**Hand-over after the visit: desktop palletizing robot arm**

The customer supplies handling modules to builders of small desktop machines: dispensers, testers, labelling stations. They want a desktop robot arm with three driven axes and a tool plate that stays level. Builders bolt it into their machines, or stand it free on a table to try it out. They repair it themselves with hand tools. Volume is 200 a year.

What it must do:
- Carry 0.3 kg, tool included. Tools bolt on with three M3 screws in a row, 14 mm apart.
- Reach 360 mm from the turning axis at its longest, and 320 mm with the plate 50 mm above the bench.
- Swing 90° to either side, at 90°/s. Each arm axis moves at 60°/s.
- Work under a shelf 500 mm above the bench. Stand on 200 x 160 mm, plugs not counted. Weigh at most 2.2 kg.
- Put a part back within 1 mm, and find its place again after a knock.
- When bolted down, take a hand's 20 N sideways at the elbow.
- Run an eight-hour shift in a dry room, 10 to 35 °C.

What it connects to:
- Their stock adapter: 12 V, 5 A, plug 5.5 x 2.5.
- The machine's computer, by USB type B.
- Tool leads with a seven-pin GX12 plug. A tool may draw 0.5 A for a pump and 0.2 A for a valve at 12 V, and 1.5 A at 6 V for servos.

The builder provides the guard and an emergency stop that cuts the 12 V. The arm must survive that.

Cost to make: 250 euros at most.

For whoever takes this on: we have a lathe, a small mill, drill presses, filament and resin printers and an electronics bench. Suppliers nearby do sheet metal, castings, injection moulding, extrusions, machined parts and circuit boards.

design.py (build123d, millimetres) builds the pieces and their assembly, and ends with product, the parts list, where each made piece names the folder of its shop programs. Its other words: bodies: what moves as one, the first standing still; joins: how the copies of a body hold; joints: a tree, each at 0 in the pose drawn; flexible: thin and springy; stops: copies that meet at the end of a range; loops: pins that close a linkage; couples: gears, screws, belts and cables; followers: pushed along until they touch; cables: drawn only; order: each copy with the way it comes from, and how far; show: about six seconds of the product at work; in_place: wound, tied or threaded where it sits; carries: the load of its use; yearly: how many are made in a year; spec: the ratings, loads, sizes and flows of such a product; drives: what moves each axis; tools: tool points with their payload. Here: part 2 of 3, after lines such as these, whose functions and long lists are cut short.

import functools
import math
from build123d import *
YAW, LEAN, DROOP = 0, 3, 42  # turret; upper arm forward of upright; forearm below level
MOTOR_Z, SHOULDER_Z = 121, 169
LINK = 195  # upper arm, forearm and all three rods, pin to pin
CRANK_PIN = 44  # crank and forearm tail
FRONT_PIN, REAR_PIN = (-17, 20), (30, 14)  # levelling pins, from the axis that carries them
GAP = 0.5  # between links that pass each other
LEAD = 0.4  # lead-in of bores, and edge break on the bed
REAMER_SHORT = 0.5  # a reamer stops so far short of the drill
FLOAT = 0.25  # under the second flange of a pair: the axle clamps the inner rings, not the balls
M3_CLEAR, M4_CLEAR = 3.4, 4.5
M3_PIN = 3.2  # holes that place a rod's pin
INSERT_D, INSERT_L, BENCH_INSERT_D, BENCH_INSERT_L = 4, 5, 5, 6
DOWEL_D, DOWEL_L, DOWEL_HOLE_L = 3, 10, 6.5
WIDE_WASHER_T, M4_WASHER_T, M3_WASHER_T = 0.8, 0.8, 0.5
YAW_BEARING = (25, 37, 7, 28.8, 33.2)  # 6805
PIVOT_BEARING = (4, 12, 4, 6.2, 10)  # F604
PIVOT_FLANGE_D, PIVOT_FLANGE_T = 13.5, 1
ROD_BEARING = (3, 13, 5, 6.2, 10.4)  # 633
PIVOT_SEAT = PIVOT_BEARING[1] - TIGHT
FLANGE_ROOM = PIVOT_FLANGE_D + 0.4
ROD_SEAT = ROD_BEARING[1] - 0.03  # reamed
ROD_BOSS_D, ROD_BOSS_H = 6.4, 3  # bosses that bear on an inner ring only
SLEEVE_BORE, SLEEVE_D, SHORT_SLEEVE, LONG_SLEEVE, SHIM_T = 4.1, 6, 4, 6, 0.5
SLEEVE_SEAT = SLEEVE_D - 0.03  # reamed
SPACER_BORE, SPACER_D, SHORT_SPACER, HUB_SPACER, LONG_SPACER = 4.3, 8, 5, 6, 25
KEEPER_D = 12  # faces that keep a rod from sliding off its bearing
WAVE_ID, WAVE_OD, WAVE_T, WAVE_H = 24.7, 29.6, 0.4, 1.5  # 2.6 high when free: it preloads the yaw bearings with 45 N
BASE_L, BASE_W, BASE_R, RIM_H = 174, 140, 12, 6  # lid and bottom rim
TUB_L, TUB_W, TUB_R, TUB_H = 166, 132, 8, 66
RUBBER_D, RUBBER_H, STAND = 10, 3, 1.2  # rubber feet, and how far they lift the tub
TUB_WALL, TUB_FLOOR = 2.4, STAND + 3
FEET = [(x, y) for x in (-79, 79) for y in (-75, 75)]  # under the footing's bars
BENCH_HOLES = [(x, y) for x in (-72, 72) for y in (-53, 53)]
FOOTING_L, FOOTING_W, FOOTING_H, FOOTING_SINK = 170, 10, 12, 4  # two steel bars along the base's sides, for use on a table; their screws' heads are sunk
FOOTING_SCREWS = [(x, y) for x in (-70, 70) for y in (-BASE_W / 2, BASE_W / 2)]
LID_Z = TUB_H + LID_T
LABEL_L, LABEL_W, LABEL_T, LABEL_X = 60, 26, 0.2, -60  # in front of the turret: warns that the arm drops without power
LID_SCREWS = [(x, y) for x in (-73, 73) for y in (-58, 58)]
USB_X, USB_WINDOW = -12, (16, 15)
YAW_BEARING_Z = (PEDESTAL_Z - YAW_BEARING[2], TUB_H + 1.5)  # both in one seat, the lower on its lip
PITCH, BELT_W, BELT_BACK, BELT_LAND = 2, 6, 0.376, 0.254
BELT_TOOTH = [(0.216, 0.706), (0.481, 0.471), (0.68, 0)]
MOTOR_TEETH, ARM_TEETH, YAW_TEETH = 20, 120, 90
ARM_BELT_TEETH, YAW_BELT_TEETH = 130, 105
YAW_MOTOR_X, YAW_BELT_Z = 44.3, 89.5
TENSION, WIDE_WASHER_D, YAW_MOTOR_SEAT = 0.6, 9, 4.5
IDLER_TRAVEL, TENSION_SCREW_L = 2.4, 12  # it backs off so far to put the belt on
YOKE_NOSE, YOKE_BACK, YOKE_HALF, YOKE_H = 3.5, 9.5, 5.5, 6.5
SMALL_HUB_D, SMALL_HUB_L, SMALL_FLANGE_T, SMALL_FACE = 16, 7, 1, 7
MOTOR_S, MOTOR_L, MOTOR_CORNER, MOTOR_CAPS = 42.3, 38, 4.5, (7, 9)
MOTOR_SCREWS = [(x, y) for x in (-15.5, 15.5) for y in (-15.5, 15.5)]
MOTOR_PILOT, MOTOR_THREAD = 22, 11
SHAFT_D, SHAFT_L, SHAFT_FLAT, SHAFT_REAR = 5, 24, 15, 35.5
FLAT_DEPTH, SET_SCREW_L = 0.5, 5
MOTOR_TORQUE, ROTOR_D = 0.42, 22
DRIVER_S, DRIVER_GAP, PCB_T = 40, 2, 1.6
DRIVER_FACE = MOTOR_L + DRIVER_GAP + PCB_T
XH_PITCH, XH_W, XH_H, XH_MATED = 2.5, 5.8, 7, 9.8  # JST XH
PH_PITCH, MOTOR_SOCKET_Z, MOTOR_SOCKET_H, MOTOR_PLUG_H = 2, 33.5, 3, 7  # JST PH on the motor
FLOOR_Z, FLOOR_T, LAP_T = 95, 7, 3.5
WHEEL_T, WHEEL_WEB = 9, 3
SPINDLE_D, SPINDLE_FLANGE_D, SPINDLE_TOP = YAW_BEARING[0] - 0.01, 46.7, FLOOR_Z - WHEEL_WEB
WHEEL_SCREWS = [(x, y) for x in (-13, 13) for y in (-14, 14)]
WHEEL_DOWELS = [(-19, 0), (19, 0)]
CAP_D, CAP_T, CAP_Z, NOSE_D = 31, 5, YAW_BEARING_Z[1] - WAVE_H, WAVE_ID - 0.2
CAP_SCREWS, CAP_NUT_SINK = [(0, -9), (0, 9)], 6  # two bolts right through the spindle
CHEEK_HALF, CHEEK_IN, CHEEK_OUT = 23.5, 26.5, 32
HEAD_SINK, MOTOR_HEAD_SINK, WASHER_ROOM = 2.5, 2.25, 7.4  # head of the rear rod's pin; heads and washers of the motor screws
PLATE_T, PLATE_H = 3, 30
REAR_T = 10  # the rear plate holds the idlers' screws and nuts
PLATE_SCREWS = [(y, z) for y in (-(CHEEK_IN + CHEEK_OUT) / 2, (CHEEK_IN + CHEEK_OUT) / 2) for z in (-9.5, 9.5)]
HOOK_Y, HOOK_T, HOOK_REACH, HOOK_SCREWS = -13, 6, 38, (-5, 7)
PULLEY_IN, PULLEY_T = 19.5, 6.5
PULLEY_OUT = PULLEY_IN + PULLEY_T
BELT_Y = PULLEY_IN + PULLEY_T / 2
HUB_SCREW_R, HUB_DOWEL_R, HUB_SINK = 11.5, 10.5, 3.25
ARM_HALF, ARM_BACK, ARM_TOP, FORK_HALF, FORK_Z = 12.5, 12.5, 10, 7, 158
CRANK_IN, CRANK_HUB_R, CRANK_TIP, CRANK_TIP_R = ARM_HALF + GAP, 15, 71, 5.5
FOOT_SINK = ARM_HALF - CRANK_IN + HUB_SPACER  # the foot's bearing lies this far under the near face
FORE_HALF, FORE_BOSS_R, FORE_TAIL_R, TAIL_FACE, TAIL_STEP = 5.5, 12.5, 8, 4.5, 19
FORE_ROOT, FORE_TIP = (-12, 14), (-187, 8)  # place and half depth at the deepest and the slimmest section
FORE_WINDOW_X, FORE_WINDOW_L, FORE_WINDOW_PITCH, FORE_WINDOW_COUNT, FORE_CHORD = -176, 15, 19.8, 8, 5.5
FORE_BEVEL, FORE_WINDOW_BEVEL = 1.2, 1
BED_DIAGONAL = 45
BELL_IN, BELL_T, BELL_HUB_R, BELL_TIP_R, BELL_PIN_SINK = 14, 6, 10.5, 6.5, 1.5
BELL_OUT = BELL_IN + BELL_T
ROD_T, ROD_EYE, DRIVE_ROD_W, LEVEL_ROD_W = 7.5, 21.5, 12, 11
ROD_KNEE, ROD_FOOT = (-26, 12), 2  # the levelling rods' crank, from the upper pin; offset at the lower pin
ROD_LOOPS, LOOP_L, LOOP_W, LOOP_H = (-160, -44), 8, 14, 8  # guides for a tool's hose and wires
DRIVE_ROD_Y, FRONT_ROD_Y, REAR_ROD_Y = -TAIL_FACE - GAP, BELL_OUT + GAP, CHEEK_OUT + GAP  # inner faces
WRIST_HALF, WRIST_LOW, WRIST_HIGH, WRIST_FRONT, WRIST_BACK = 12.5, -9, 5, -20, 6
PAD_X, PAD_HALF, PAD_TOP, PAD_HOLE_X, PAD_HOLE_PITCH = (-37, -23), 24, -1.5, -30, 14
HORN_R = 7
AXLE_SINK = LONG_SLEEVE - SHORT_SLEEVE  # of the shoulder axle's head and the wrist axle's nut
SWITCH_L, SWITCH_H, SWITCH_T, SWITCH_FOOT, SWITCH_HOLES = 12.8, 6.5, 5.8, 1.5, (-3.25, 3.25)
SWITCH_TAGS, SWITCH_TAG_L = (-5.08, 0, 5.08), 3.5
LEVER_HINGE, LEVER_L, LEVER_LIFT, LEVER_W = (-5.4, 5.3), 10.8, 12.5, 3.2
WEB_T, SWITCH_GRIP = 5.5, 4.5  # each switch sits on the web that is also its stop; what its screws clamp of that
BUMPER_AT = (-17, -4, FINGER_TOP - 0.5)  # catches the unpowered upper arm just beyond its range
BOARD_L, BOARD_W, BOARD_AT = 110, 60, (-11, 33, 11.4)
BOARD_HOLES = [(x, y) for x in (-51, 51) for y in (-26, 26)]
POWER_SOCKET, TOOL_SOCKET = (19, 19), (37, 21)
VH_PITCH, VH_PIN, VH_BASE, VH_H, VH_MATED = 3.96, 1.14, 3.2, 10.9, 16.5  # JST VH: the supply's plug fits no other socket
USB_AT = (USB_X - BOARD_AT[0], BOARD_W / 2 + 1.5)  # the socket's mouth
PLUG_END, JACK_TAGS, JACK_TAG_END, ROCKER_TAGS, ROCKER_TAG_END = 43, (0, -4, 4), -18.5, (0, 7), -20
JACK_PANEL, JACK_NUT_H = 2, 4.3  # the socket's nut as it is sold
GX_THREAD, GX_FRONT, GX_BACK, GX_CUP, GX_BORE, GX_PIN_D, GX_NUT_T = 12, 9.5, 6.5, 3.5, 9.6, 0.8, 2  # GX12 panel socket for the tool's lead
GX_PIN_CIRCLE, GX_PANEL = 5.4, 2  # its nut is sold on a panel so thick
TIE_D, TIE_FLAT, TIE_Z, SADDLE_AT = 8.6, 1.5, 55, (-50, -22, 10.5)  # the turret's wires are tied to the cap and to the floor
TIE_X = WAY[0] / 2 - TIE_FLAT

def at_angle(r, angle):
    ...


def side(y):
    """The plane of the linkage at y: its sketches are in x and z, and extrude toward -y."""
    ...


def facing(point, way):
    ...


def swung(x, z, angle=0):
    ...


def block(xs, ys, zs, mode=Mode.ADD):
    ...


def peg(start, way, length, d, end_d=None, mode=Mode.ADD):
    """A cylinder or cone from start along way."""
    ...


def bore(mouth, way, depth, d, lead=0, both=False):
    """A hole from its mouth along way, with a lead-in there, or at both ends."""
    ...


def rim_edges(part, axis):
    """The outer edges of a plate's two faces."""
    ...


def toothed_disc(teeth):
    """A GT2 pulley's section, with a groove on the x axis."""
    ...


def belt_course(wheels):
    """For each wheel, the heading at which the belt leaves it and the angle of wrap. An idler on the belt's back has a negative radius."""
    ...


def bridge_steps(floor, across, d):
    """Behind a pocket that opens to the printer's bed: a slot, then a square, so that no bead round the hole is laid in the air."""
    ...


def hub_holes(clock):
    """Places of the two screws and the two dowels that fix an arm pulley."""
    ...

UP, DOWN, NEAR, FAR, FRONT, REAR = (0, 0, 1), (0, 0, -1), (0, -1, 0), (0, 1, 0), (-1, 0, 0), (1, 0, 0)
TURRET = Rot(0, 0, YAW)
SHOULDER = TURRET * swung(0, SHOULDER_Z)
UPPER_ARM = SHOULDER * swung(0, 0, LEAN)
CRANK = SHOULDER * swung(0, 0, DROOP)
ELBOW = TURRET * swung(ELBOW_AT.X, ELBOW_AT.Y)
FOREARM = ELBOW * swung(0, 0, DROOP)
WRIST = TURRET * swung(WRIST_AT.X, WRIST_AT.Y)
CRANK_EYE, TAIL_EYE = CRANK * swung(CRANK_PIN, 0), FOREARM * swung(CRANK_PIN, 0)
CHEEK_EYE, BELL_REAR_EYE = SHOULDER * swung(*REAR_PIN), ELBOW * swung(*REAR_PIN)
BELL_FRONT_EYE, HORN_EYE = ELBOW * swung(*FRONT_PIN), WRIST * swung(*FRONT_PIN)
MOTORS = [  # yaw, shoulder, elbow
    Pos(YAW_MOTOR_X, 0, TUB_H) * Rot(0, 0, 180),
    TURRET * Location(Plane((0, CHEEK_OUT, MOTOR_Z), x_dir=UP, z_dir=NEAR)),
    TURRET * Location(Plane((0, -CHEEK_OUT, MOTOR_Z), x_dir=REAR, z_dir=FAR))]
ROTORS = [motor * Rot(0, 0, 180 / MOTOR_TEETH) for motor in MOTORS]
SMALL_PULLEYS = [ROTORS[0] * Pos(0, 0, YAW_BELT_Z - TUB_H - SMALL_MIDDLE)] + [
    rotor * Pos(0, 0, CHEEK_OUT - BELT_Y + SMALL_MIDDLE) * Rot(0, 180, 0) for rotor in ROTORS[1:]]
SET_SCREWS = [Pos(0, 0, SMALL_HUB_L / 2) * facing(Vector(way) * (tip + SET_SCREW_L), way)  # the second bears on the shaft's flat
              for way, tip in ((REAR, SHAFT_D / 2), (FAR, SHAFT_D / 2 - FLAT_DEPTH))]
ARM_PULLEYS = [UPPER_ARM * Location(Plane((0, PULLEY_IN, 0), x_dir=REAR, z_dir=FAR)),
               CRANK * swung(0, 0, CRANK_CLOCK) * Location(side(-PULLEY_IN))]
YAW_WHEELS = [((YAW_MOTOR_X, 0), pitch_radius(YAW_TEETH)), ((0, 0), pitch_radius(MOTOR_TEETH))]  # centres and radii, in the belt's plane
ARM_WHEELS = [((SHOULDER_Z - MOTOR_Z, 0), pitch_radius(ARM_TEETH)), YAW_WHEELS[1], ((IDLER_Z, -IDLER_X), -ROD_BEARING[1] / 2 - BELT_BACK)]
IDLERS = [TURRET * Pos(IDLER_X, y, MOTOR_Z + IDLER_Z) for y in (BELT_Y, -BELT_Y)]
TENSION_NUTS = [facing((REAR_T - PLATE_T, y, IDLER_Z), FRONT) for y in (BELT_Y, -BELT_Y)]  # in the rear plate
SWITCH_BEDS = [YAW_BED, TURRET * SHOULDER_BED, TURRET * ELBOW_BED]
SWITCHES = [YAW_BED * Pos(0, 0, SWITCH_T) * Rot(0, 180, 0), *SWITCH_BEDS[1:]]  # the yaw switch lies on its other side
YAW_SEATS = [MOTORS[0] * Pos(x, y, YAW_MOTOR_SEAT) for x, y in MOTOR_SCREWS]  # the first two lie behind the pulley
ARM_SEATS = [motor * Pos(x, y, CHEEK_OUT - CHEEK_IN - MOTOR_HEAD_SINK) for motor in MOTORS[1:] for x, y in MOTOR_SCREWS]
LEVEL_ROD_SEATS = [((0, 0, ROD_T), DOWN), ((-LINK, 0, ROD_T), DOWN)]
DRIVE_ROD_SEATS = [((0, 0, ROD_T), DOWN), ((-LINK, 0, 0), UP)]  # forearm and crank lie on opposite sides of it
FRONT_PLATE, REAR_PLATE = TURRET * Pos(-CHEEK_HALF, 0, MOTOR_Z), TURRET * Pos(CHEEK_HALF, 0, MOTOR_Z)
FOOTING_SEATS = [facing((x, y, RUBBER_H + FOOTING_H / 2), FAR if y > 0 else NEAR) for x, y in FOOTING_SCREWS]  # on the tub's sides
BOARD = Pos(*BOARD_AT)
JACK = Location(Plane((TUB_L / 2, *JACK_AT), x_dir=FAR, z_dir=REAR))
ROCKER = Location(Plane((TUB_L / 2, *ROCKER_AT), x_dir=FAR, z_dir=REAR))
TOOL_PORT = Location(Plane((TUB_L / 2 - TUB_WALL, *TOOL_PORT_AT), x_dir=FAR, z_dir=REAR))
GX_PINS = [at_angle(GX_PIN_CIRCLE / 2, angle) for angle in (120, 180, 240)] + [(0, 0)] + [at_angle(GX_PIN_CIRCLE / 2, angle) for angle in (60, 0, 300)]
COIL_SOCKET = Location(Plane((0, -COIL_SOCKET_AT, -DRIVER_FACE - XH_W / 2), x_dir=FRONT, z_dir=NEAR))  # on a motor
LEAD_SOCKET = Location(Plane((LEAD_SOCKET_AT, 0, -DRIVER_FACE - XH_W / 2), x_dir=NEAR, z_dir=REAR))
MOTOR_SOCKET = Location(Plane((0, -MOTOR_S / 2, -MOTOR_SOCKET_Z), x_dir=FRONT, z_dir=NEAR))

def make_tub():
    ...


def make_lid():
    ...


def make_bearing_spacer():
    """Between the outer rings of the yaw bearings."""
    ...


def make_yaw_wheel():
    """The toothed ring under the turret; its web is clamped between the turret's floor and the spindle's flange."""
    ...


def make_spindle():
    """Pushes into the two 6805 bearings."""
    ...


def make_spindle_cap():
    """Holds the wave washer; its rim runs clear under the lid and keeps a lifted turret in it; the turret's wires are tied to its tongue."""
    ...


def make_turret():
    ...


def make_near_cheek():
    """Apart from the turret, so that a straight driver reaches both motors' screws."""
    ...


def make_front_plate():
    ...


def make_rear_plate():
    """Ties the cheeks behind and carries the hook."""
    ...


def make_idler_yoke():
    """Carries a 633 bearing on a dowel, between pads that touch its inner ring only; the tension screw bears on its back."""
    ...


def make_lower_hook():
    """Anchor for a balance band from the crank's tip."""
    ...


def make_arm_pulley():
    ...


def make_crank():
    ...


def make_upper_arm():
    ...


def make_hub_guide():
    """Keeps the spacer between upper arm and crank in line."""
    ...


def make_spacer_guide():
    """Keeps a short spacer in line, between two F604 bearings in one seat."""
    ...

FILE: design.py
def make_forearm():
    def depth(x):
        return FORE_TIP[1] + (FORE_ROOT[1] - FORE_TIP[1]) * (x - FORE_TIP[0]) / (FORE_ROOT[0] - FORE_TIP[0])

    with BuildPart() as arm:
        with BuildSketch(side(0)) as outline:
            upper = [(CRANK_PIN + 0.8, FORE_TAIL_R), FORE_ROOT, (-LINK, depth(-LINK))]
            Polygon(*upper, *[(x, -z) for x, z in reversed(upper)], align=None)
            with Locations((-LINK, 0)):
                Circle(FORE_BOSS_R)
            fillet([v for v in outline.vertices() if abs(v.X - FORE_TIP[0]) < 4 and abs(v.Y) > 1], 5)
            with Locations((CRANK_PIN, 0)):
                Circle(math.hypot(0.8, FORE_TAIL_R))
        extrude(amount=FORE_HALF, both=True)
        chamfer(rim_edges(arm, Axis.Y), FORE_BEVEL)
        with BuildSketch(side(0)) as windows:
            for k in range(FORE_WINDOW_COUNT):
                ends = [FORE_WINDOW_X + k * FORE_WINDOW_PITCH + way * FORE_WINDOW_L / 2 for way in (1, -1)]
                upper = [(x, depth(x) - FORE_CHORD) for x in ends]
                Polygon(*upper, *[(x, -z) for x, z in reversed(upper)], align=None)
            fillet(windows.vertices(), 0.8)
        extrude(amount=FORE_HALF, both=True, mode=Mode.SUBTRACT)
        chamfer([e for k in (0, -1) for window in arm.faces().sort_by(Axis.Y)[k].inner_wires() for e in window.edges()], FORE_WINDOW_BEVEL)
        block((TAIL_STEP, CRANK_PIN + 20), (-FORE_HALF, -TAIL_FACE), (-20, 20), Mode.SUBTRACT)
        peg((CRANK_PIN, -TAIL_FACE, 0), NEAR, ROD_BOSS_H, ROD_BOSS_D)
        bore((CRANK_PIN, FORE_HALF, 0), NEAR, FORE_HALF + TAIL_FACE + ROD_BOSS_H, M3_PIN, LEAD)
        for x in (0, -LINK):  # each takes two F604 bearings
            bore((x, -FORE_HALF, 0), FAR, FLOAT, FLANGE_ROOM)
            bore((x, FORE_HALF, 0), NEAR, 2 * FORE_HALF - FLOAT, PIVOT_SEAT, 0.3, both=True)
    with BuildPart() as on_bed:  # it fits the printer from corner to corner only
        with Locations(swung(0, 0, BED_DIAGONAL)):
            add(arm.part)
    return on_bed.part


def make_bell_crank():
    neck = REAR_ROD_Y - GAP - BELL_OUT
    with BuildPart() as bell:
        with BuildSketch(side(BELL_OUT)) as outline:
            (fx, fz), (rx, rz), r, hub = FRONT_PIN, REAR_PIN, BELL_TIP_R, BELL_HUB_R
            Polygon((-hub, -hub * 0.4), (-hub * 0.4, -hub), (hub * 0.4, -hub), (hub, -hub * 0.4), (hub + 1, 4), (hub + 6, rz - r),
                    (rx + r / 2, rz - r), (rx + r, rz - r / 2), (rx + r, rz + r / 2), (rx + r / 2, rz + r), (rx - 9, rz + r), (hub, fz + r - 1),
                    (fx - r / 2, fz + r - 1), (fx - r, fz + r / 2 - 1), (fx - r, fz - r / 2 - 1), (-hub - 3, 4), align=None)
            fillet(outline.vertices(), 2)
        extrude(amount=BELL_T)
        chamfer(rim_edges(bell, Axis.Y), LEAD)
        bore((0, BELL_OUT, 0), NEAR, FLOAT, FLANGE_ROOM)
        bore((0, BELL_IN, 0), FAR, BELL_T - FLOAT, PIVOT_SEAT, 0.3, both=True)  # two F604 bearings
        peg((rx, BELL_OUT, rz), FAR, neck, KEEPER_D)
        for (x, z), stand in ((FRONT_PIN, 0), (REAR_PIN, neck)):
            peg((x, BELL_OUT + stand, z), FAR, ROD_BOSS_H, ROD_BOSS_D)
            bore((x, BELL_IN, z), FAR, BELL_T + stand + ROD_BOSS_H, M3_PIN, LEAD)
        bore((rx, BELL_IN, rz), FAR, BELL_PIN_SINK, 6)
        bridge_steps(facing((rx, BELL_IN + BELL_PIN_SINK, rz), FAR), 5.2, M3_PIN + 0.1)
    return bell.part


def rod_eye(turn):
    """An octagonal eye on z = 0."""
    with BuildPart() as eye:
        with BuildSketch():
            RegularPolygon(ROD_EYE / 2, 8, major_radius=False, rotation=22.5 + turn)
        extrude(amount=ROD_T)
        chamfer(rim_edges(eye, Axis.Z), 0.6)
    return eye.part


def rod_seat(mouth, way):
    """For a 633 bearing, pressed in flush; the lip lies toward the link, so that the rod is caught between link and bearing."""
    _, outside, width, _, ring_face = ROD_BEARING
    drilled, depth = outside - 0.2, width + REAMER_SHORT  # the bearing stops where the reamer did
    bore(mouth, way, width, ROD_SEAT, 0.3)
    bore(mouth, way, depth, drilled)
    peg(Vector(mouth) + Vector(way) * depth, way, (drilled - ring_face) / 2, drilled, ring_face, Mode.SUBTRACT)
    bore(mouth, way, ROD_T, ring_face)


def make_drive_rod():
    with BuildPart() as rod:
        block((-LINK, 0), (-DRIVE_ROD_W / 2, DRIVE_ROD_W / 2), (0, ROD_T))
        chamfer(rod.edges().filter_by(Axis.X).group_by(Axis.Z)[0], 1.5)
        fillet(rod.edges().filter_by(Axis.X).group_by(Axis.Z)[-1], 2.5)
        with Locations((0, 0), (-LINK, 0)):
            add(rod_eye(0))
        for mouth, way in DRIVE_ROD_SEATS:
            rod_seat(mouth, way)
    return rod.part


def levelling_rod(hand):
    """Cranked to one side or the other below its upper eye."""
    foot, knee = Vector(-LINK, hand * ROD_FOOT), Vector(ROD_KNEE[0], hand * ROD_KNEE[1])
    run, neck = (knee - foot).normalized(), -knee.normalized()
    across = [Vector(-v.Y, v.X) * (LEVEL_ROD_W / 2) for v in (run, neck)]
    mitre = (across[0] + across[1]) / (1 + run.dot(neck))
    with BuildPart() as rod:
        with BuildSketch():
            Polygon(foot - across[0], knee - mitre, -across[1], across[1], knee + mitre, foot + across[0], align=None)
        extrude(amount=ROD_T)
        chamfer(rod.faces().sort_by(Axis.Z)[-1].edges(), 2.2)
        chamfer(rod.faces().sort_by(Axis.Z)[0].edges(), 0.6)
        with Locations((-LINK, 0)):
            add(rod_eye(0))
        add(rod_eye(math.degrees(math.atan2(neck.Y, neck.X))))
        for x in ROD_LOOPS:
            with BuildSketch(Plane(foot + run * (x + LINK), x_dir=across[0], z_dir=run)) as loop:
                Rectangle(LOOP_W, ROD_T + LOOP_H, align=(Align.CENTER, Align.MIN))
                fillet(loop.vertices().group_by(Axis.Y)[-1], 5)
                half = LOOP_W / 2 - 2.2
                Polygon((-half, ROD_T), (half, ROD_T), (half, ROD_T + 3), (half - 3, ROD_T + 6), (3 - half, ROD_T + 6), (-half, ROD_T + 3), align=None, mode=Mode.SUBTRACT)
            extrude(amount=LOOP_L / 2, both=True)
        for mouth, way in LEVEL_ROD_SEATS:
            rod_seat(mouth, way)
    return rod.part


def make_front_rod():
    return levelling_rod(-1)


def make_rear_rod():
    return levelling_rod(1)


def make_wrist():
    low, high, front, back, (hx, hz) = WRIST_LOW, WRIST_HIGH, WRIST_FRONT, WRIST_BACK, FRONT_PIN
    with BuildPart() as wrist:
        with BuildSketch(side(0)):
            Polygon((front, low), (back - 2, low), (back, low + 2), (back, high - 2), (back - 2, high), (front, high), align=None)
        extrude(amount=WRIST_HALF, both=True)
        with BuildSketch(side(WRIST_HALF)):  # horn for the front rod
            Polygon((front, high), (back, high - 2), (hx + 5, hz + 4.9), (hx - 3, hz - 6.3), align=None)
            with Locations(FRONT_PIN):
                Circle(HORN_R)
        extrude(amount=WRIST_HALF - FORK_HALF)
        with BuildSketch(Plane.XY.offset(low)) as pad:
            half = [(front + 6, WRIST_HALF), (PAD_X[1], PAD_HALF), (PAD_X[0], PAD_HALF)]
            Polygon(*half, *[(x, -y) for x, y in reversed(half)], align=None)
            fillet([v for v in pad.vertices() if abs(v.Y) > WRIST_HALF + 1], 1.5)
            with Locations((PAD_HOLE_X, 0)):
                with GridLocations(0, PAD_HOLE_PITCH, 1, 3):
                    Circle(M3_CLEAR / 2, mode=Mode.SUBTRACT)
        extrude(amount=PAD_TOP - low)
        block((-FORE_BOSS_R - 1.5, back), (-FORK_HALF, FORK_HALF), (low, high), Mode.SUBTRACT)
        bore((0, -WRIST_HALF, 0), FAR, 2 * WRIST_HALF - AXLE_SINK, SLEEVE_SEAT, LEAD, both=True)
        with BuildSketch(side(WRIST_HALF)):  # keeps the M4 nut from turning
            RegularPolygon(3.6, 6, major_radius=False, rotation=30)
        extrude(amount=AXLE_SINK, mode=Mode.SUBTRACT)
        bore((hx, FORK_HALF, hz), FAR, WRIST_HALF - FORK_HALF, M3_PIN, LEAD)
    return wrist.part


def make_horn_bush():
    """Stands the front rod off the wrist's horn."""
    body = FRONT_ROD_Y - GAP - WRIST_HALF
    with BuildPart() as bush:
        peg((0, 0, 0), UP, body, KEEPER_D)
        chamfer(bush.edges().group_by(Axis.Z)[0], LEAD)
        peg((0, 0, body), UP, ROD_BOSS_H, ROD_BOSS_D)
        bore((0, 0, 0), UP, body + ROD_BOSS_H, M3_PIN, LEAD)
    return bush.part


@functools.cache
def make_footing_bar():
    """Steel, its inner face on y = 0, notched for the USB plug; turned round, it serves the near side."""
    with BuildPart() as bar:
        block((-FOOTING_L / 2, FOOTING_L / 2), (0, FOOTING_W), (0, FOOTING_H))
        chamfer(bar.edges().filter_by(Axis.Z), 1)
        chamfer(bar.edges().group_by(Axis.Z)[-1], LEAD)
        block((USB_X - 12, USB_X + 12), (0, FOOTING_W), (FOOTING_H - 4, FOOTING_H), Mode.SUBTRACT)
        for x, y in FOOTING_SCREWS:
            if y > 0:
                bore((x, FOOTING_W, FOOTING_H / 2), NEAR, FOOTING_SINK, 6.4)
                bore((x, FOOTING_W, FOOTING_H / 2), NEAR, FOOTING_W, M3_CLEAR)
    return bar.part


def make_controller():
    with BuildPart() as board:
        with BuildSketch():
            RectangleRounded(BOARD_L, BOARD_W, 2)
            with Locations(*BOARD_HOLES):
                Circle(1.6, mode=Mode.SUBTRACT)
            with Locations(*[(USB_AT[0] + x, USB_AT[1] - 10.3) for x in (-6.02, 6.02)]):  # legs of the USB socket's shell
                Circle(1.15, mode=Mode.SUBTRACT)
            with Locations(POWER_SOCKET):
                with GridLocations(VH_PITCH, 0, 2, 1):
                    Circle(0.85, mode=Mode.SUBTRACT)
        extrude(amount=PCB_T)
    return board.part


# ======== Bought units
def make_motor():
    """Flange on z = 0, shaft toward +z, socket toward -y."""
    with BuildPart() as motor:
        with BuildSketch() as section:
            Rectangle(MOTOR_S, MOTOR_S)
            chamfer(section.vertices(), MOTOR_CORNER)
            fillet(section.vertices(), 2)
        extrude(amount=-MOTOR_L)
        chamfer(rim_edges(motor, Axis.Z), 0.5)
        for z in (MOTOR_CAPS[0], MOTOR_L - MOTOR_CAPS[1]):  # seams between the end caps and the stator
            with BuildSketch(Plane.XY.offset(-z)):
                Rectangle(MOTOR_S + 2, MOTOR_S + 2)
                add(offset(section.sketch_local, -0.3, mode=Mode.PRIVATE), mode=Mode.SUBTRACT)
            extrude(amount=0.2, both=True, mode=Mode.SUBTRACT)
        peg((0, 0, 0), UP, 2, MOTOR_PILOT)
        bore((0, 0, 2), DOWN, MOTOR_L + 2, SHAFT_D + 0.1)
        bore((0, 0, -MOTOR_CAPS[0]), DOWN, MOTOR_L - sum(MOTOR_CAPS), ROTOR_D + 0.2)
        bore((0, 0, -MOTOR_L), UP, MOTOR_L - SHAFT_REAR + 0.5, 9)
        for x, y in MOTOR_SCREWS:
            bore((x, y, 0), DOWN, MOTOR_THREAD, 3)
            bore((x, y, -MOTOR_L), UP, MOTOR_L - MOTOR_THREAD, 3.3)
        with BuildSketch(Plane(MOTOR_SOCKET)):
            Rectangle(17, 2 * (MOTOR_L - MOTOR_SOCKET_Z) - 1)
            Rectangle(13.9, 4.6, mode=Mode.SUBTRACT)
        extrude(amount=MOTOR_SOCKET_H)
    return motor.part


def make_motor_shaft():
    with BuildPart() as shaft:
        peg((0, 0, -SHAFT_REAR), UP, SHAFT_REAR + SHAFT_L, SHAFT_D)
        chamfer(shaft.edges().group_by(Axis.Z)[-1], 0.3)
        peg((0, 0, -MOTOR_CAPS[0] - 0.1), DOWN, MOTOR_L - sum(MOTOR_CAPS) - 0.2, ROTOR_D)
        block((-3, 3), (SHAFT_D / 2 - FLAT_DEPTH, 3), (SHAFT_L - SHAFT_FLAT, SHAFT_L), Mode.SUBTRACT)
    return shaft.part


def make_motor_plug():
    with BuildPart() as plug:
        block((-6.9, 6.9), (-2.25, 2.25), (0, MOTOR_PLUG_H - 1))
        block((-7.7, 7.7), (-2.25, 2.25), (MOTOR_PLUG_H - 1, MOTOR_PLUG_H))
    return plug.part


def make_small_pulley():
    with BuildPart() as pulley:
        peg((0, 0, 0), UP, SMALL_HUB_L + SMALL_FLANGE_T, SMALL_HUB_D)
        with BuildSketch(Plane.XY.offset(SMALL_HUB_L + SMALL_FLANGE_T)):
            add(toothed_disc(MOTOR_TEETH))
        extrude(amount=SMALL_FACE)
        peg((0, 0, SMALL_HUB_L + SMALL_FLANGE_T + SMALL_FACE), UP, SMALL_FLANGE_T, SMALL_HUB_D)
        Hole(SHAFT_D / 2)
        for way in (REAR, FAR):
            bore((0, 0, SMALL_HUB_L / 2), way, SMALL_HUB_D, 3)
    return pulley.part


@functools.cache
def set_screw(length):
    """ISO 4026 M3."""
    with BuildPart() as screw:
        peg((0, 0, 0), DOWN, length, 3)
        chamfer(screw.edges().group_by(Axis.Z)[0], 0.36)
        with BuildSketch():
            RegularPolygon(0.75, 6, major_radius=False)
        extrude(amount=-2, mode=Mode.SUBTRACT)
    return screw.part


def belt_line(wheels, out):
    """A belt's arcs and straight runs in turn, so far outside its pitch line."""
    def on(k, heading):
        centre, r = wheels[k % len(wheels)]
        return Vector(centre) + Vector(at_angle(r + out, heading - 90))

    return [edge for k, (leave, wrap) in enumerate(belt_course(wheels)) for edge in (
        Edge.make_three_point_arc(on(k, leave - wrap), on(k, leave - wrap / 2), on(k, leave)), Edge.make_line(on(k, leave), on(k + 1, leave)))]


def belt(teeth, wheels):
    """An endless GT2 belt round the motor's pulley at the origin and a wheel on the x axis, with a tooth on that wheel's far side."""
    pitch_line = belt_line(wheels, 0)
    length, (leave, wrap) = sum(edge.length for edge in pitch_line), belt_course(wheels)[0]
    first = wheels[0][1] * math.radians((90 - leave + wrap) % 360)

    def on_belt(s, depth):
        """s along the pitch line, depth inside it."""
        s %= length
        for edge in pitch_line:
            if s <= edge.length:
                return edge @ (s / edge.length) + Vector(UP).cross(edge % (s / edge.length)) * depth
            s -= edge.length

    tooth = [(-u, depth) for u, depth in reversed(BELT_TOOTH)] + BELT_TOOTH
    with BuildPart() as loop:
        with BuildSketch():
            make_face(belt_line(wheels, BELT_BACK))
            Polygon(*[on_belt(first + length * k / teeth + u, BELT_LAND + depth) for k in range(teeth) for u, depth in tooth], align=None, mode=Mode.SUBTRACT)
        extrude(amount=BELT_W / 2, both=True)
    return loop.part


def make_arm_belt():
    return belt(ARM_BELT_TEETH, ARM_WHEELS)


def make_yaw_belt():
    return belt(YAW_BELT_TEETH, YAW_WHEELS)


def xh_socket(pins):
    """JST XH header, its back on z = 0, with two key slots."""
    half = (pins - 1) * XH_PITCH / 2
    with BuildPart() as socket:
        block((-half - 2.45, half + 2.45), (-XH_W / 2, XH_W / 2), (0, XH_H))
        block((-half - 1.7, half + 1.7), (-2.1, 2.1), (2, XH_H), Mode.SUBTRACT)
        for x in (-half, half):
            block((x - 0.65, x + 0.65), (0, XH_W), (3, XH_H), Mode.SUBTRACT)
    return socket.part


def xh_plug(pins):
    half = (pins - 1) * XH_PITCH / 2
    with BuildPart() as plug:
        block((-half - 1.65, half + 1.65), (-2.05, 2.05), (2, XH_MATED))
        block((-half - 2.4, half + 2.4), (-2.05, XH_W / 2), (XH_MATED - 1, XH_MATED))
        for x in (-half, half):
            block((x - 0.55, x + 0.55), (0, XH_W / 2), (3.5, XH_MATED))
    return plug.part


def vh_pins(across, mode):
    with GridLocations(VH_PITCH, 0, 2, 1):
        block((-VH_PIN / 2, VH_PIN / 2), (-across / 2, across / 2), (VH_BASE, VH_H), mode)


def make_supply_socket():
    """JST VH header, its back on z = 0, with the wall that the plug latches on."""
    with BuildPart() as socket:
        block((-3.95, 3.95), (-4.8, 2), (0, VH_BASE))
        block((-2.7, 2.7), (2, 3.7), (0, VH_H - 1.5))
        vh_pins(VH_PIN, Mode.ADD)
    return socket.part


def make_supply_plug():
    with BuildPart() as plug:
        block((-3.95, 3.95), (-4.6, 1.95), (VH_BASE, VH_MATED))
        block((-2.5, 2.5), (0, 4.9), (VH_H, VH_H + 2))
        block((-2.5, 2.5), (3.75, 4.9), (VH_BASE + 2, VH_MATED))  # latch
        vh_pins(VH_PIN - 0.04, Mode.SUBTRACT)  # the sprung contacts grip the pins
    return plug.part


def make_tool_port():
    """GX12 shell: the panel's back lies on z = 0, and the tool's plug comes from +z."""
    with BuildPart() as shell:
        peg((0, 0, -GX_BACK), UP, GX_BACK + GX_FRONT, GX_THREAD)
        chamfer(shell.edges().group_by(Axis.Z)[-1], LEAD)
        peg((0, 0, 0), DOWN, 2, 15)
        Hole(GX_BORE / 2)
        block((-1.1, 1.1), (0, GX_BORE / 2 + 0.6), (0, GX_FRONT), Mode.SUBTRACT)  # for the plug's key
    return shell.part


def make_tool_port_insert():
    with BuildPart() as body:
        peg((0, 0, -GX_BACK), UP, GX_BACK + 1, GX_BORE)
        with Locations(*GX_PINS):
            Hole(GX_PIN_D / 2 + 0.03)
    return body.part


def make_tool_port_pins():
    with BuildPart() as pins:
        for x, y in GX_PINS:
            peg((x, y, GX_FRONT - 2), DOWN, GX_FRONT - 2 + GX_BACK + GX_CUP, GX_PIN_D)
            bore((x, y, -GX_BACK - GX_CUP), UP, GX_CUP - 0.5, 0.5)  # solder cup
    return pins.part


def make_tool_port_nut():
    with BuildPart() as nut:
        with BuildSketch(Plane.XY.offset(GX_PANEL)):
            RegularPolygon(7, 6, major_radius=False)
            Circle(GX_THREAD / 2 + 0.04, mode=Mode.SUBTRACT)
        extrude(amount=GX_NUT_T)
    return nut.part


def on_driver(parts):
    """Boxes (x, y, length, width, height) on a driver's outer face, in its motor's frame."""
    for x, y, length, width, height in parts:
        block((x - length / 2, x + length / 2), (y - width / 2, y + width / 2), (-DRIVER_FACE - height, -DRIVER_FACE))


def make_driver_board():
    with BuildPart() as board:
        with BuildSketch(Plane.XY.offset(-DRIVER_FACE)):
            RectangleRounded(DRIVER_S, DRIVER_S, 4.5)
            with Locations(*MOTOR_SCREWS):
                Circle(1.6, mode=Mode.SUBTRACT)
        extrude(amount=PCB_T)
        block((-2.5, 2.5), (-2, 2), (PCB_T - DRIVER_FACE, PCB_T + 1.5 - DRIVER_FACE))  # angle sensor, over the magnet
        on_driver([(0, 11, 7, 6, 1.2), (-10.5, 3, 3.5, 5, 1.2), (-11, -7, 3, 3, 1)] + [(x, y, 2.6, 2.2, 1) for x in (-5, -1.5, 2, 5.5) for y in (-12, -9)])
    return board.part


def make_driver_sockets():
    with BuildPart() as sockets:
        for place, pins in ((COIL_SOCKET, 4), (LEAD_SOCKET, 6)):
            with Locations(place):
                add(xh_socket(pins))
    return sockets.part


def make_driver_display():
    with BuildPart() as display:
        on_driver([(0, -0.5, 13, 13, 2)])
    return display.part


def make_driver_trimmer():
    with BuildPart() as trimmer:
        on_driver([(10.5, -2, 5.5, 6.5, 2.5)])
    return trimmer.part


def make_driver_keys():
    with BuildPart() as keys:
        on_driver([(x, 17, 4.6, 3.6, 1.8) for x in (-8.5, 0, 8.5)] + [(10, -11.5, 3, 3.5, 1.8)])
        for x in (-8.5, 0, 8.5):
            peg((x, 17, -DRIVER_FACE), DOWN, 2.6, 2)
    return keys.part


def make_driver_metal():
    """Pins and small soldered parts."""
    with BuildPart() as metal:
        on_driver([(17.5, (k - 2.5) * XH_PITCH, 3, 0.7, 2.5) for k in range(6)] + [(-17.5, y, 2, 1.2, 0.6) for y in (-9, -5, -1, 3, 7, 9, 11)]
                  + [(-14.3, y, 1.6, 0.9, 0.6) for y in (-9, -6, -3, 0, 3, 6, 9)] + [(-8, y, 0.9, 1.6, 0.6) for y in (-11, -4, -1, 8, 11)]
                  + [(x, y, 1.6, 0.9, 0.6) for x in (7.5, 10.5, 13.5) for y in (4, 7, 10)])
    return metal.part

def make_switch_case():
    top = SWITCH_H - SWITCH_FOOT
    with BuildPart() as case:
        block((-SWITCH_L / 2, SWITCH_L / 2), (-SWITCH_FOOT, top), (0, SWITCH_T))
        chamfer(case.edges().filter_by(Axis.Z), 0.4)
        for x in SWITCH_HOLES:
            bore((x, 0, 0), UP, SWITCH_T, 2)
        block((-2.75, -0.25), (top - 2.8, top), (SWITCH_T / 2 - 0.85, SWITCH_T / 2 + 0.85), Mode.SUBTRACT)  # the plunger's guide
        bore((*LEVER_HINGE, (SWITCH_T - LEVER_W) / 2 - 0.1), UP, LEVER_W + 0.2, 1.3)
    return case.part


def make_switch_lever():
    with BuildPart() as lever:
        with Locations(Location((*LEVER_HINGE, SWITCH_T / 2), (0, 0, LEVER_LIFT))):
            Cylinder(0.6, LEVER_W)
            Box(LEVER_L, 0.3, LEVER_W, align=(Align.MIN, Align.CENTER, Align.CENTER))
        peg((-1.5, 4, SWITCH_T / 2), FAR, 2.06, 1.6)  # plunger
    return lever.part


def make_switch_terminals():
    with BuildPart() as tags:
        with Locations(*[(x, -SWITCH_FOOT - SWITCH_TAG_L / 2, SWITCH_T / 2) for x in SWITCH_TAGS]):
            Box(0.5, SWITCH_TAG_L, 1.2)
    return tags.part


def make_jack_body():
    with BuildPart() as body:
        peg((0, 0, 0), DOWN, 14, 12)
        Box(12, 11, 28, mode=Mode.INTERSECT)
        peg((0, 0, 0), UP, 2, 13.8)
        chamfer(body.edges().group_by(Axis.Z)[-1], 0.5)
        bore((0, 0, 2), DOWN, 10, 6.3)
    return body.part


def make_jack_contacts():
    with BuildPart() as metal:
        peg((0, 0, -8), UP, 9, 2.45)
        for y in JACK_TAGS:
            block((-1.1, 1.1), (y - 0.2, y + 0.2), (JACK_TAG_END, -14))
    return metal.part


def make_jack_nut():
    with BuildPart() as nut:
        with BuildSketch(Plane.XY.offset(-JACK_PANEL)):
            RegularPolygon(7, 6, major_radius=False, rotation=30)
            Circle(6.02, mode=Mode.SUBTRACT)
        extrude(amount=-JACK_NUT_H)
    return nut.part


def make_power_plug():
    """The supply's 5.5 x 2.5 plug, in the socket's frame."""
    with BuildPart() as plug:
        peg((0, 0, 2), DOWN, 9.5, 5.5)
        peg((0, 0, 2), UP, 24, 11, 10)
        peg((0, 0, 26), UP, PLUG_END - 26, 7.5, 4.5)
        for k in range(4):  # ribs of the strain relief
            peg((0, 0, 27.5 + 4 * k), UP, 2.5, 9.4 - k, 8.8 - k)
        bore((0, 0, -7.5), UP, 9, 2.5)
    return plug.part


def make_rocker_housing():
    with BuildPart() as housing:
        block((-10.5, 10.5), (-7.5, 7.5), (0, 2))
        fillet(housing.edges().filter_by(Axis.Z), 1)
        block((-9.45, 9.45), (-6.35, 6.35), (-12.5, 0))
        with BuildSketch(Plane.XZ):  # snap wedges
            Polygon((9.4, -TUB_WALL - 0.05), (10.15, -TUB_WALL - 0.05), (9.4, -8.1), align=None)
            mirror(about=Plane.YZ)
        extrude(amount=2.9, both=True)
        block((-8.45, 8.45), (-5.65, 5.65), (-4.6, 2), Mode.SUBTRACT)
        bore((0, -6.1, 1), FAR, 12.2, 1.3)
        for x in ROCKER_TAGS:
            block((x - 0.4, x + 0.4), (-2.4, 2.4), (ROCKER_TAG_END, -12.5))
    return housing.part


def make_rocker():
    """Drawn on."""
    with BuildPart() as rocker:
        with BuildSketch(Plane(Location((0, 0, 1), (0, 10, 0)) * Location(Plane.XZ))):
            Circle(8.3)
            Polygon((0, 1.3), (-8.3, 2.8), (-8.3, -2), (8.3, -2), (8.3, 2.8), align=None, mode=Mode.INTERSECT)
        extrude(amount=5.5, both=True)
        peg((0, -6.05, 1), FAR, 12.1, 1.2)
    return rocker.part


def make_usb_socket():
    """USB type B, its mouth at the origin and toward +y."""
    with BuildPart() as usb:
        block((-6, 6), (-16.3, 0), (0, 11))
        block((-4.2, 4.2), (-9, 0), (1.6, 9.4), Mode.SUBTRACT)
        block((-2.8, 2.8), (-9, -1), (3.9, 7.1))
    return usb.part


# ======== Standard parts
@functools.cache
def ring(inside, outside, length):
    with BuildPart() as sleeve:
        peg((0, 0, 0), UP, length, outside)
        if inside:
            Hole(inside / 2)
    return sleeve.part


@functools.cache
def inner_ring(size):
    return ring(size[0], size[3], size[2])


@functools.cache
def outer_ring(size, flanged=False):
    """With balls and shields; a flange lies on z = 0."""
    _, outside, width, inner, face = size
    with BuildPart() as outer:
        peg((0, 0, 0), UP, width, outside)
        if flanged:
            peg((0, 0, 0), UP, PIVOT_FLANGE_T, PIVOT_FLANGE_D)
        Hole(inner / 2 + 0.05)
        bore((0, 0, 0), UP, 0.3, face)
        bore((0, 0, width), DOWN, 0.3, face)
    return outer.part


HEADS = {2.2: (4.2, 1.8), 2.9: (5.5, 2.4), 3: (5.6, 2.4), 4: (8, 3.1)}  # pan heads: across, high


@functools.cache
def pan_screw(d, length):
    across, high = HEADS[d]
    with BuildPart() as screw:
        peg((0, 0, 0), UP, high, across)
        fillet(screw.edges().group_by(Axis.Z)[-1], high * 0.55)
        tip = 0.8 * d if d % 1 else 0.12 * d  # tapping screws are pointed
        peg((0, 0, 0), DOWN, length - tip, d)
        peg((0, 0, tip - length), DOWN, tip, d, 0.2 * d if d % 1 else 0.76 * d)
        with Locations((0, 0, high)):
            for turn in (0, 90):
                Box(across * 0.5, d * 0.2, high * 1.2, rotation=(0, 0, turn), mode=Mode.SUBTRACT)
    return screw.part


@functools.cache
def socket_screw(d, length, button=False):
    """ISO 4762, or ISO 7380 in M3."""
    across, high, key = (5.7, 1.65, 2) if button else {1.6: (3, 1.6, 1.5), 3: (5.5, 3, 2.5)}[d]
    with BuildPart() as screw:
        peg((0, 0, 0), UP, high, across)
        fillet(screw.edges().group_by(Axis.Z)[-1], 1.35 if button else d / 10)
        peg((0, 0, 0), DOWN, length, d)
        with BuildSketch(Plane.XY.offset(high)):
            RegularPolygon(key / 2, 6, major_radius=False)
        extrude(amount=-0.55 * high, mode=Mode.SUBTRACT)
    return screw.part


def make_cheek_pin():
    """ISO 4017 M3 x 16."""
    with BuildPart() as screw:
        with BuildSketch():
            RegularPolygon(2.75, 6, major_radius=False)
        extrude(amount=2)
        peg((0, 0, 0), DOWN, 16, 3)
    return screw.part


@functools.cache
def lock_nut(d):
    flats, body, high = {3: (5.5, 2.4, 4), 4: (7, 3.2, 5)}[d]
    with BuildPart() as nut:
        with BuildSketch():
            RegularPolygon(flats / 2, 6, major_radius=False)
        extrude(amount=body)
        peg((0, 0, body), UP, high - body, flats * 0.95, flats * 0.8)
        Hole(d / 2)
    return nut.part


@functools.cache
def dowel():
    with BuildPart() as pin:
        peg((0, 0, 0), UP, DOWEL_L, DOWEL_D)
        chamfer(pin.edges().filter_by(GeomType.CIRCLE), 0.3)
    return pin.part


@functools.cache
def insert(d, outside, length):
    with BuildPart() as brass:
        peg((0, 0, 0), DOWN, length, outside)
        Hole(d / 2)
    return brass.part


@functools.cache
def rubber_foot():
    """Its adhesive face on z = 0."""
    with BuildPart() as foot:
        peg((0, 0, 0), DOWN, RUBBER_H, RUBBER_D, 8.4)
    return foot.part


def make_warning_label():
    """Its adhesive face on z = 0."""
    with BuildPart() as label:
        with BuildSketch():
            RectangleRounded(LABEL_W, LABEL_L, 2)
        extrude(amount=LABEL_T)
    return label.part


def make_switch_nut():
    """ISO 4032 M1.6."""
    with BuildPart() as nut:
        with BuildSketch():
            RegularPolygon(1.6, 6, major_radius=False, rotation=30)
            Circle(0.8, mode=Mode.SUBTRACT)
        extrude(amount=1.3)
    return nut.part


def make_wave_washer():
    """Three waves, at its working height."""
    wave = (WAVE_H - WAVE_T) / 2
    rims = [Edge.make_spline([(*at_angle(d / 2, a), wave + wave * math.cos(math.radians(3 * a))) for a in range(0, 360, 10)], periodic=True) for d in (WAVE_ID, WAVE_OD)]
    with BuildPart() as washer:
        extrude(Face.make_surface_from_curves(*rims), amount=WAVE_T, dir=UP)
    return washer.part


def make_cable_tie():
    """Closed round the y axis, its tail cut off."""
    r = TIE_D / 2
    with BuildPart() as tie:
        with BuildSketch(Plane.XZ):
            Circle(r + 1)
            Rectangle(r + 1, r + 1, align=(Align.MAX, Align.MAX))
            Circle(r, mode=Mode.SUBTRACT)
            Rectangle(r, r, align=(Align.MAX, Align.MAX), mode=Mode.SUBTRACT)
        extrude(amount=1.25, both=True)
        block((-r - 3, 2 - r), (-2.35, 2.35), (-r - 3.6, -r))
    return tie.part


def on_axis(place, y, way):
    """On the pin of a place, at y, pointing near or far."""
    return place * Location(Plane((0, y, 0), x_dir=UP, z_dir=way))


ROD_OUT = ROD_T - ROD_BEARING[2]
PIVOT_BEARINGS = [  # each by its flange
    on_axis(SHOULDER, PULLEY_OUT, NEAR), on_axis(SHOULDER, FOOT_SINK - ARM_HALF, FAR),  # far pulley, upper arm
    on_axis(SHOULDER, -CRANK_IN, NEAR), on_axis(SHOULDER, -PULLEY_OUT, FAR),  # crank, near pulley
    *[on_axis(pin, sign * (FORE_HALF + PIVOT_FLANGE_T), (0, -sign, 0)) for pin in (ELBOW, WRIST) for sign in (1, -1)],
    on_axis(ELBOW, BELL_IN - PIVOT_FLANGE_T, FAR), on_axis(ELBOW, BELL_OUT + PIVOT_FLANGE_T, NEAR)]
ROD_BEARINGS = [
    on_axis(CRANK_EYE, DRIVE_ROD_Y, NEAR), on_axis(TAIL_EYE, DRIVE_ROD_Y - ROD_OUT, NEAR),
    on_axis(CHEEK_EYE, REAR_ROD_Y + ROD_OUT, FAR), on_axis(BELL_REAR_EYE, REAR_ROD_Y + ROD_OUT, FAR),
    on_axis(BELL_FRONT_EYE, FRONT_ROD_Y + ROD_OUT, FAR), on_axis(HORN_EYE, FRONT_ROD_Y + ROD_OUT, FAR)]
ROD_NUTS = [on_axis(CRANK_EYE, -PULLEY_IN, NEAR)] + [place * Pos(0, 0, ROD_BEARING[2]) for place in ROD_BEARINGS[1:]]
IDLER_BEARINGS = [on_axis(idler, -ROD_BEARING[2] / 2, FAR) for idler in IDLERS]
SHORT_SPACERS = [PIVOT_BEARINGS[k] * Pos(0, 0, PIVOT_BEARING[2]) for k in (2, 4, 6)]  # crank, elbow, wrist
SHORT_SLEEVES = [on_axis(SHOULDER, PULLEY_OUT, FAR), on_axis(WRIST, FORK_HALF - GAP, FAR)]
LONG_SLEEVES = [on_axis(SHOULDER, -PULLEY_OUT, NEAR), on_axis(ELBOW, FORK_HALF - GAP, FAR), *[on_axis(pin, GAP - FORK_HALF, NEAR) for pin in (ELBOW, WRIST)]]

if __name__ == "__main__":
    motor, shaft, small_pulley, arm_belt = make_motor(), make_motor_shaft(), make_small_pulley(), make_arm_belt()
    idler_yoke, spacer_guide = make_idler_yoke(), make_spacer_guide()
    driver_board, driver_sockets, driver_display = make_driver_board(), make_driver_sockets(), make_driver_display()
    driver_trimmer, driver_keys, driver_metal = make_driver_trimmer(), make_driver_keys(), make_driver_metal()
    switch_case, switch_lever, switch_terminals = make_switch_case(), make_switch_lever(), make_switch_terminals()
    motor_plug, switch_nut, cable_tie = make_motor_plug(), make_switch_nut(), make_cable_tie()
    plugs, sockets = {n: xh_plug(n) for n in (2, 4, 6, 7)}, {n: xh_socket(n) for n in (2, 6, 7)}
    assembly = Compound(children=[
        Location() * make_tub(),  # Tub-1
        Pos(0, 0, TUB_H) * make_lid(),  # Lid-1
        TURRET * Pos(0, 0, FLOOR_Z) * make_yaw_wheel(),  # Yaw wheel-1
        TURRET * Pos(0, 0, SPINDLE_TOP) * make_spindle(),  # Spindle-1
        TURRET * Pos(0, 0, CAP_Z) * make_spindle_cap(),  # Spindle cap-1
        Pos(0, 0, YAW_BEARING_Z[1] + YAW_BEARING[2]) * make_bearing_spacer(),  # Bearing spacer-1
        TURRET * Pos(0, 0, FLOOR_Z) * make_turret(),  # Turret-1
        SHOULDER * make_near_cheek(),  # Near cheek-1
        FRONT_PLATE * make_front_plate(),  # Front plate-1
        REAR_PLATE * make_rear_plate(),  # Rear plate-1
        REAR_PLATE * Pos(REAR_T, HOOK_Y, 0) * make_lower_hook(),  # Lower hook-1
        *[place * idler_yoke for place in IDLERS],  # Idler yoke
        *[place * make_arm_pulley() for place in ARM_PULLEYS],  # Arm pulley
        CRANK * make_crank(),  # Crank-1
        UPPER_ARM * make_upper_arm(),  # Upper arm-1
        FOREARM * swung(0, 0, -BED_DIAGONAL) * make_forearm(),  # Forearm-1
        ELBOW * make_bell_crank(),  # Bell crank-1
        on_axis(TAIL_EYE * swung(0, 0, LEAN - DROOP), DRIVE_ROD_Y, NEAR) * make_drive_rod(),  # Drive rod-1
        on_axis(BELL_REAR_EYE * swung(0, 0, LEAN), REAR_ROD_Y, FAR) * make_rear_rod(),  # Rear rod-1
        on_axis(BELL_FRONT_EYE * swung(0, 0, DROOP - 90), FRONT_ROD_Y, FAR) * make_front_rod(),  # Front rod-1
        WRIST * make_wrist(),  # Wrist-1
        on_axis(HORN_EYE, WRIST_HALF, FAR) * make_horn_bush(),  # Horn bush-1
        on_axis(SHOULDER, GAP - CRANK_IN, FAR) * make_hub_guide(),  # Hub guide-1
        *[place * Pos(0, 0, GAP) * spacer_guide for place in SHORT_SPACERS],  # Spacer guide
        BOARD * make_controller(),  # Controller-1
        *[Rot(0, 0, turn) * Pos(0, BASE_W / 2, RUBBER_H) * make_footing_bar() for turn in (180, 0)],  # Footing bar
        # drives
        *[place * motor for place in MOTORS],  # Motor
        *[place * shaft for place in ROTORS],  # Motor shaft
        *[place * Pos(0, 0, -SHAFT_REAR - 2) * ring(0, 6, 2) for place in ROTORS],  # Magnet
        *[place * small_pulley for place in SMALL_PULLEYS],  # Small pulley
        *[place * seat * set_screw(SET_SCREW_L) for place in SMALL_PULLEYS for seat in SET_SCREWS],  # Set screw
        Pos(YAW_MOTOR_X, 0, YAW_BELT_Z) * Rot(0, 0, 180) * make_yaw_belt(),  # Yaw belt-1
        *[on_axis(TURRET * swung(0, MOTOR_Z), y, NEAR) * arm_belt for y in (BELT_Y, -BELT_Y)],  # Arm belt
        *[place * driver_board for place in MOTORS],  # Driver board
        *[place * driver_sockets for place in MOTORS],  # Driver sockets
        *[place * driver_display for place in MOTORS],  # Driver display
        *[place * driver_trimmer for place in MOTORS],  # Driver trimmer
        *[place * driver_keys for place in MOTORS],  # Driver keys
        *[place * driver_metal for place in MOTORS],  # Driver pins
        *[place * Pos(x, y, -MOTOR_L - DRIVER_GAP) * ring(3.2, 6, DRIVER_GAP) for place in MOTORS for x, y in MOTOR_SCREWS],  # Driver spacer
        *[place * facing((x, y, -DRIVER_FACE), DOWN) * socket_screw(3, 35) for place in MOTORS for x, y in MOTOR_SCREWS],  # Driver screw
        *[seat * ring(3.2, WIDE_WASHER_D, WIDE_WASHER_T) for seat in YAW_SEATS],  # Slot washer
        *[seat * Pos(0, 0, WIDE_WASHER_T) * ring(3.2, 7, M3_WASHER_T) for seat in YAW_SEATS],  # Guide washer
        *[seat * Pos(0, 0, WIDE_WASHER_T + M3_WASHER_T) * socket_screw(3, 10, True) for seat in YAW_SEATS],  # Yaw motor screw
        *[seat * ring(3.2, 7, M3_WASHER_T) for seat in ARM_SEATS],  # Clamp washer
        *[seat * Pos(0, 0, M3_WASHER_T) * socket_screw(3, 8, True) for seat in ARM_SEATS],  # Arm motor screw
        *[place * facing((YOKE_BACK + TENSION_SCREW_L, 0, 0), REAR) * set_screw(TENSION_SCREW_L) for place in IDLERS],  # Tension screw
        *[REAR_PLATE * place * lock_nut(3) for place in TENSION_NUTS],  # Tension nut
        # bearings and pins
        *[Pos(0, 0, z) * outer_ring(YAW_BEARING) for z in YAW_BEARING_Z],  # Yaw bearing outer
        *[Pos(0, 0, z) * inner_ring(YAW_BEARING) for z in YAW_BEARING_Z],  # Yaw bearing inner
        TURRET * Pos(0, 0, CAP_Z) * make_wave_washer(),  # Wave spring washer-1
        *[place * outer_ring(PIVOT_BEARING, True) for place in PIVOT_BEARINGS],  # Pivot bearing outer
        *[place * inner_ring(PIVOT_BEARING) for place in PIVOT_BEARINGS],  # Pivot bearing inner
        *[place * outer_ring(ROD_BEARING) for place in ROD_BEARINGS + IDLER_BEARINGS],  # Rod bearing outer
        *[place * inner_ring(ROD_BEARING) for place in ROD_BEARINGS + IDLER_BEARINGS],  # Rod bearing inner
        PIVOT_BEARINGS[0] * Pos(0, 0, PIVOT_BEARING[2]) * ring(SPACER_BORE, SPACER_D, LONG_SPACER),  # Long spacer-1
        on_axis(SHOULDER, -CRANK_IN, FAR) * ring(SPACER_BORE, SPACER_D, HUB_SPACER),  # Hub spacer-1
        *[place * ring(SPACER_BORE, SPACER_D, SHORT_SPACER) for place in SHORT_SPACERS],  # Short spacer
        *[place * ring(SLEEVE_BORE, SLEEVE_D, SHORT_SLEEVE) for place in SHORT_SLEEVES],  # Short sleeve
        *[place * ring(SLEEVE_BORE, SLEEVE_D, LONG_SLEEVE) for place in LONG_SLEEVES],  # Long sleeve
        on_axis(ELBOW, ARM_HALF, FAR) * ring(4.1, 8, SHIM_T),  # Shim-1
        *[on_axis(eye, y, FAR) * ring(3.2, 6, ROD_BOSS_H) for eye, y in ((CRANK_EYE, -CRANK_IN), (CHEEK_EYE, CHEEK_OUT))],  # Rod spacer
        on_axis(SHOULDER, CHEEK_OUT - AXLE_SINK, FAR) * pan_screw(4, 70),  # Shoulder axle-1
        on_axis(SHOULDER, -CHEEK_OUT, NEAR) * ring(4.3, 9, M4_WASHER_T),  # Axle washer-1
        on_axis(SHOULDER, -CHEEK_OUT - M4_WASHER_T, NEAR) * lock_nut(4),  # Axle nut-1
        on_axis(ELBOW, BELL_OUT + PIVOT_FLANGE_T, FAR) * pan_screw(4, 40),  # Elbow axle-1
        on_axis(ELBOW, -ARM_HALF, NEAR) * lock_nut(4),  # Axle nut-2
        on_axis(WRIST, -WRIST_HALF, NEAR) * pan_screw(4, 30),  # Wrist axle-1
        on_axis(WRIST, WRIST_HALF - AXLE_SINK, FAR) * lock_nut(4),  # Axle nut-3
        on_axis(CRANK_EYE, DRIVE_ROD_Y, FAR) * pan_screw(3, 20),  # Rod pin-1
        on_axis(BELL_FRONT_EYE, BELL_IN, NEAR) * pan_screw(3, 20),  # Rod pin-2
        on_axis(CHEEK_EYE, CHEEK_IN + HEAD_SINK, NEAR) * make_cheek_pin(),  # Cheek pin-1
        on_axis(TAIL_EYE, FORE_HALF, FAR) * pan_screw(3, 25),  # Tail pin-1
        on_axis(BELL_REAR_EYE, BELL_IN + BELL_PIN_SINK, NEAR) * pan_screw(3, 30),  # Long rod pin-1
        on_axis(HORN_EYE, FORK_HALF - WIDE_WASHER_T, NEAR) * pan_screw(3, 30),  # Long rod pin-2
        on_axis(HORN_EYE, FORK_HALF, NEAR) * ring(3.7, 11, WIDE_WASHER_T),  # Horn washer-1
        *[place * lock_nut(3) for place in ROD_NUTS],  # Rod nut
        # fastenings
        *[Pos(x, y, TUB_H) * insert(3, INSERT_D, INSERT_L) for x, y in LID_SCREWS],  # Insert
        *[TURRET * Pos(x, y, SPINDLE_TOP) * insert(3, INSERT_D, INSERT_L) for x, y in WHEEL_SCREWS],  # Insert
        *[seat * insert(3, INSERT_D, INSERT_L) for seat in FOOTING_SEATS],  # Insert
        *[facing((x, y, STAND), DOWN) * insert(4, BENCH_INSERT_D, BENCH_INSERT_L) for x, y in BENCH_HOLES],  # Bench insert
        *[Pos(x, y, RUBBER_H) * rubber_foot() for x, y in FEET],  # Rubber foot
        *[seat * Pos(0, 0, FOOTING_W - FOOTING_SINK) * pan_screw(3, 12) for seat in FOOTING_SEATS],  # Footing screw
        Pos(LABEL_X, 0, LID_Z) * make_warning_label(),  # Warning label-1
        TURRET * facing(BUMPER_AT, DOWN) * rubber_foot(),  # Bumper-1
        *[Pos(x, y, LID_Z) * ring(3.2, 7, M3_WASHER_T) for x, y in LID_SCREWS],  # Lid washer
        *[Pos(x, y, LID_Z + M3_WASHER_T) * pan_screw(3, 12) for x, y in LID_SCREWS],  # Lid screw
        *[TURRET * Pos(x, y, FLOOR_Z + FLOOR_T) * socket_screw(3, 16, True) for x, y in WHEEL_SCREWS],  # Turret screw
        *[TURRET * Pos(x, y, FLOOR_Z + WHEEL_WEB - DOWEL_L) * dowel() for x, y in WHEEL_DOWELS],  # Dowel
        *[place * Pos(x, y, -DOWEL_L / 2) * dowel() for place in ARM_PULLEYS for x, y in hub_holes(0)[1]],  # Dowel
        *[on_axis(idler, -DOWEL_L / 2, FAR) * dowel() for idler in IDLERS],  # Dowel
        *[place * Pos(x, y, PULLEY_T - HUB_SINK) * pan_screw(2.9, 9.5) for place in ARM_PULLEYS for x, y in hub_holes(0)[0]],  # Hub screw
        *[BOARD * Pos(x, y, PCB_T) * pan_screw(2.9, 9.5) for x, y in BOARD_HOLES],  # Board screw
        *[FRONT_PLATE * facing((-PLATE_T, y, z), FRONT) * pan_screw(2.2, 9.5) for y, z in PLATE_SCREWS],  # Plate screw
        *[REAR_PLATE * facing((REAR_T - PLATE_T, HOOK_Y, z), FRONT) * pan_screw(2.2, 9.5) for z in HOOK_SCREWS],  # Plate screw
        *[REAR_PLATE * facing((REAR_T, y, z), REAR) * pan_screw(2.2, 16) for y, z in PLATE_SCREWS],  # Rear screw
        *[TURRET * facing((x, y, CAP_Z - CAP_T), DOWN) * socket_screw(3, 30) for x, y in CAP_SCREWS],  # Cap screw
        *[TURRET * Pos(x, y, SPINDLE_TOP - CAP_NUT_SINK) * lock_nut(3) for x, y in CAP_SCREWS],  # Cap nut
        # electrics
        *[place * switch_case for place in SWITCHES],  # Home switch
        *[place * switch_lever for place in SWITCHES],  # Switch lever
        *[place * switch_terminals for place in SWITCHES],  # Switch terminals
        *[bed * facing((x, 0, -SWITCH_GRIP), DOWN) * socket_screw(1.6, 12) for bed in SWITCH_BEDS for x in SWITCH_HOLES],  # Switch screw
        *[bed * Pos(x, 0, SWITCH_T) * switch_nut for bed in SWITCH_BEDS for x in SWITCH_HOLES],  # Switch nut
        TURRET * Pos(TIE_X, 0, TIE_Z) * Rot(90, 0, 0) * cable_tie,  # Cable tie-1
        Pos(*SADDLE_AT) * Rot(0, 180, 0) * cable_tie,  # Cable tie-2
        JACK * make_jack_body(),  # Power socket-1
        JACK * make_jack_contacts(),  # Power socket contacts-1
        JACK * Pos(0, 0, JACK_PANEL - TUB_WALL) * make_jack_nut(),  # Power socket nut-1
        JACK * make_power_plug(),  # Power plug-1
        ROCKER * make_rocker_housing(),  # Power switch-1
        ROCKER * make_rocker(),  # Power switch rocker-1
        TOOL_PORT * make_tool_port(),  # Tool port-1
        TOOL_PORT * make_tool_port_insert(),  # Tool port insert-1
        TOOL_PORT * make_tool_port_pins(),  # Tool port pins-1
        TOOL_PORT * Pos(0, 0, TUB_WALL - GX_PANEL) * make_tool_port_nut(),  # Tool port nut-1
        BOARD * Pos(*USB_AT, PCB_T) * make_usb_socket(),  # USB socket-1
        BOARD * Pos(*POWER_SOCKET, PCB_T) * make_supply_socket(),  # Supply socket-1
        BOARD * Pos(*POWER_SOCKET, PCB_T) * make_supply_plug(),  # Supply plug-1
        BOARD * Pos(*TOOL_SOCKET, PCB_T) * sockets[7],  # Seven-way socket-1
        BOARD * Pos(*TOOL_SOCKET, PCB_T) * plugs[7],  # Seven-way plug-1
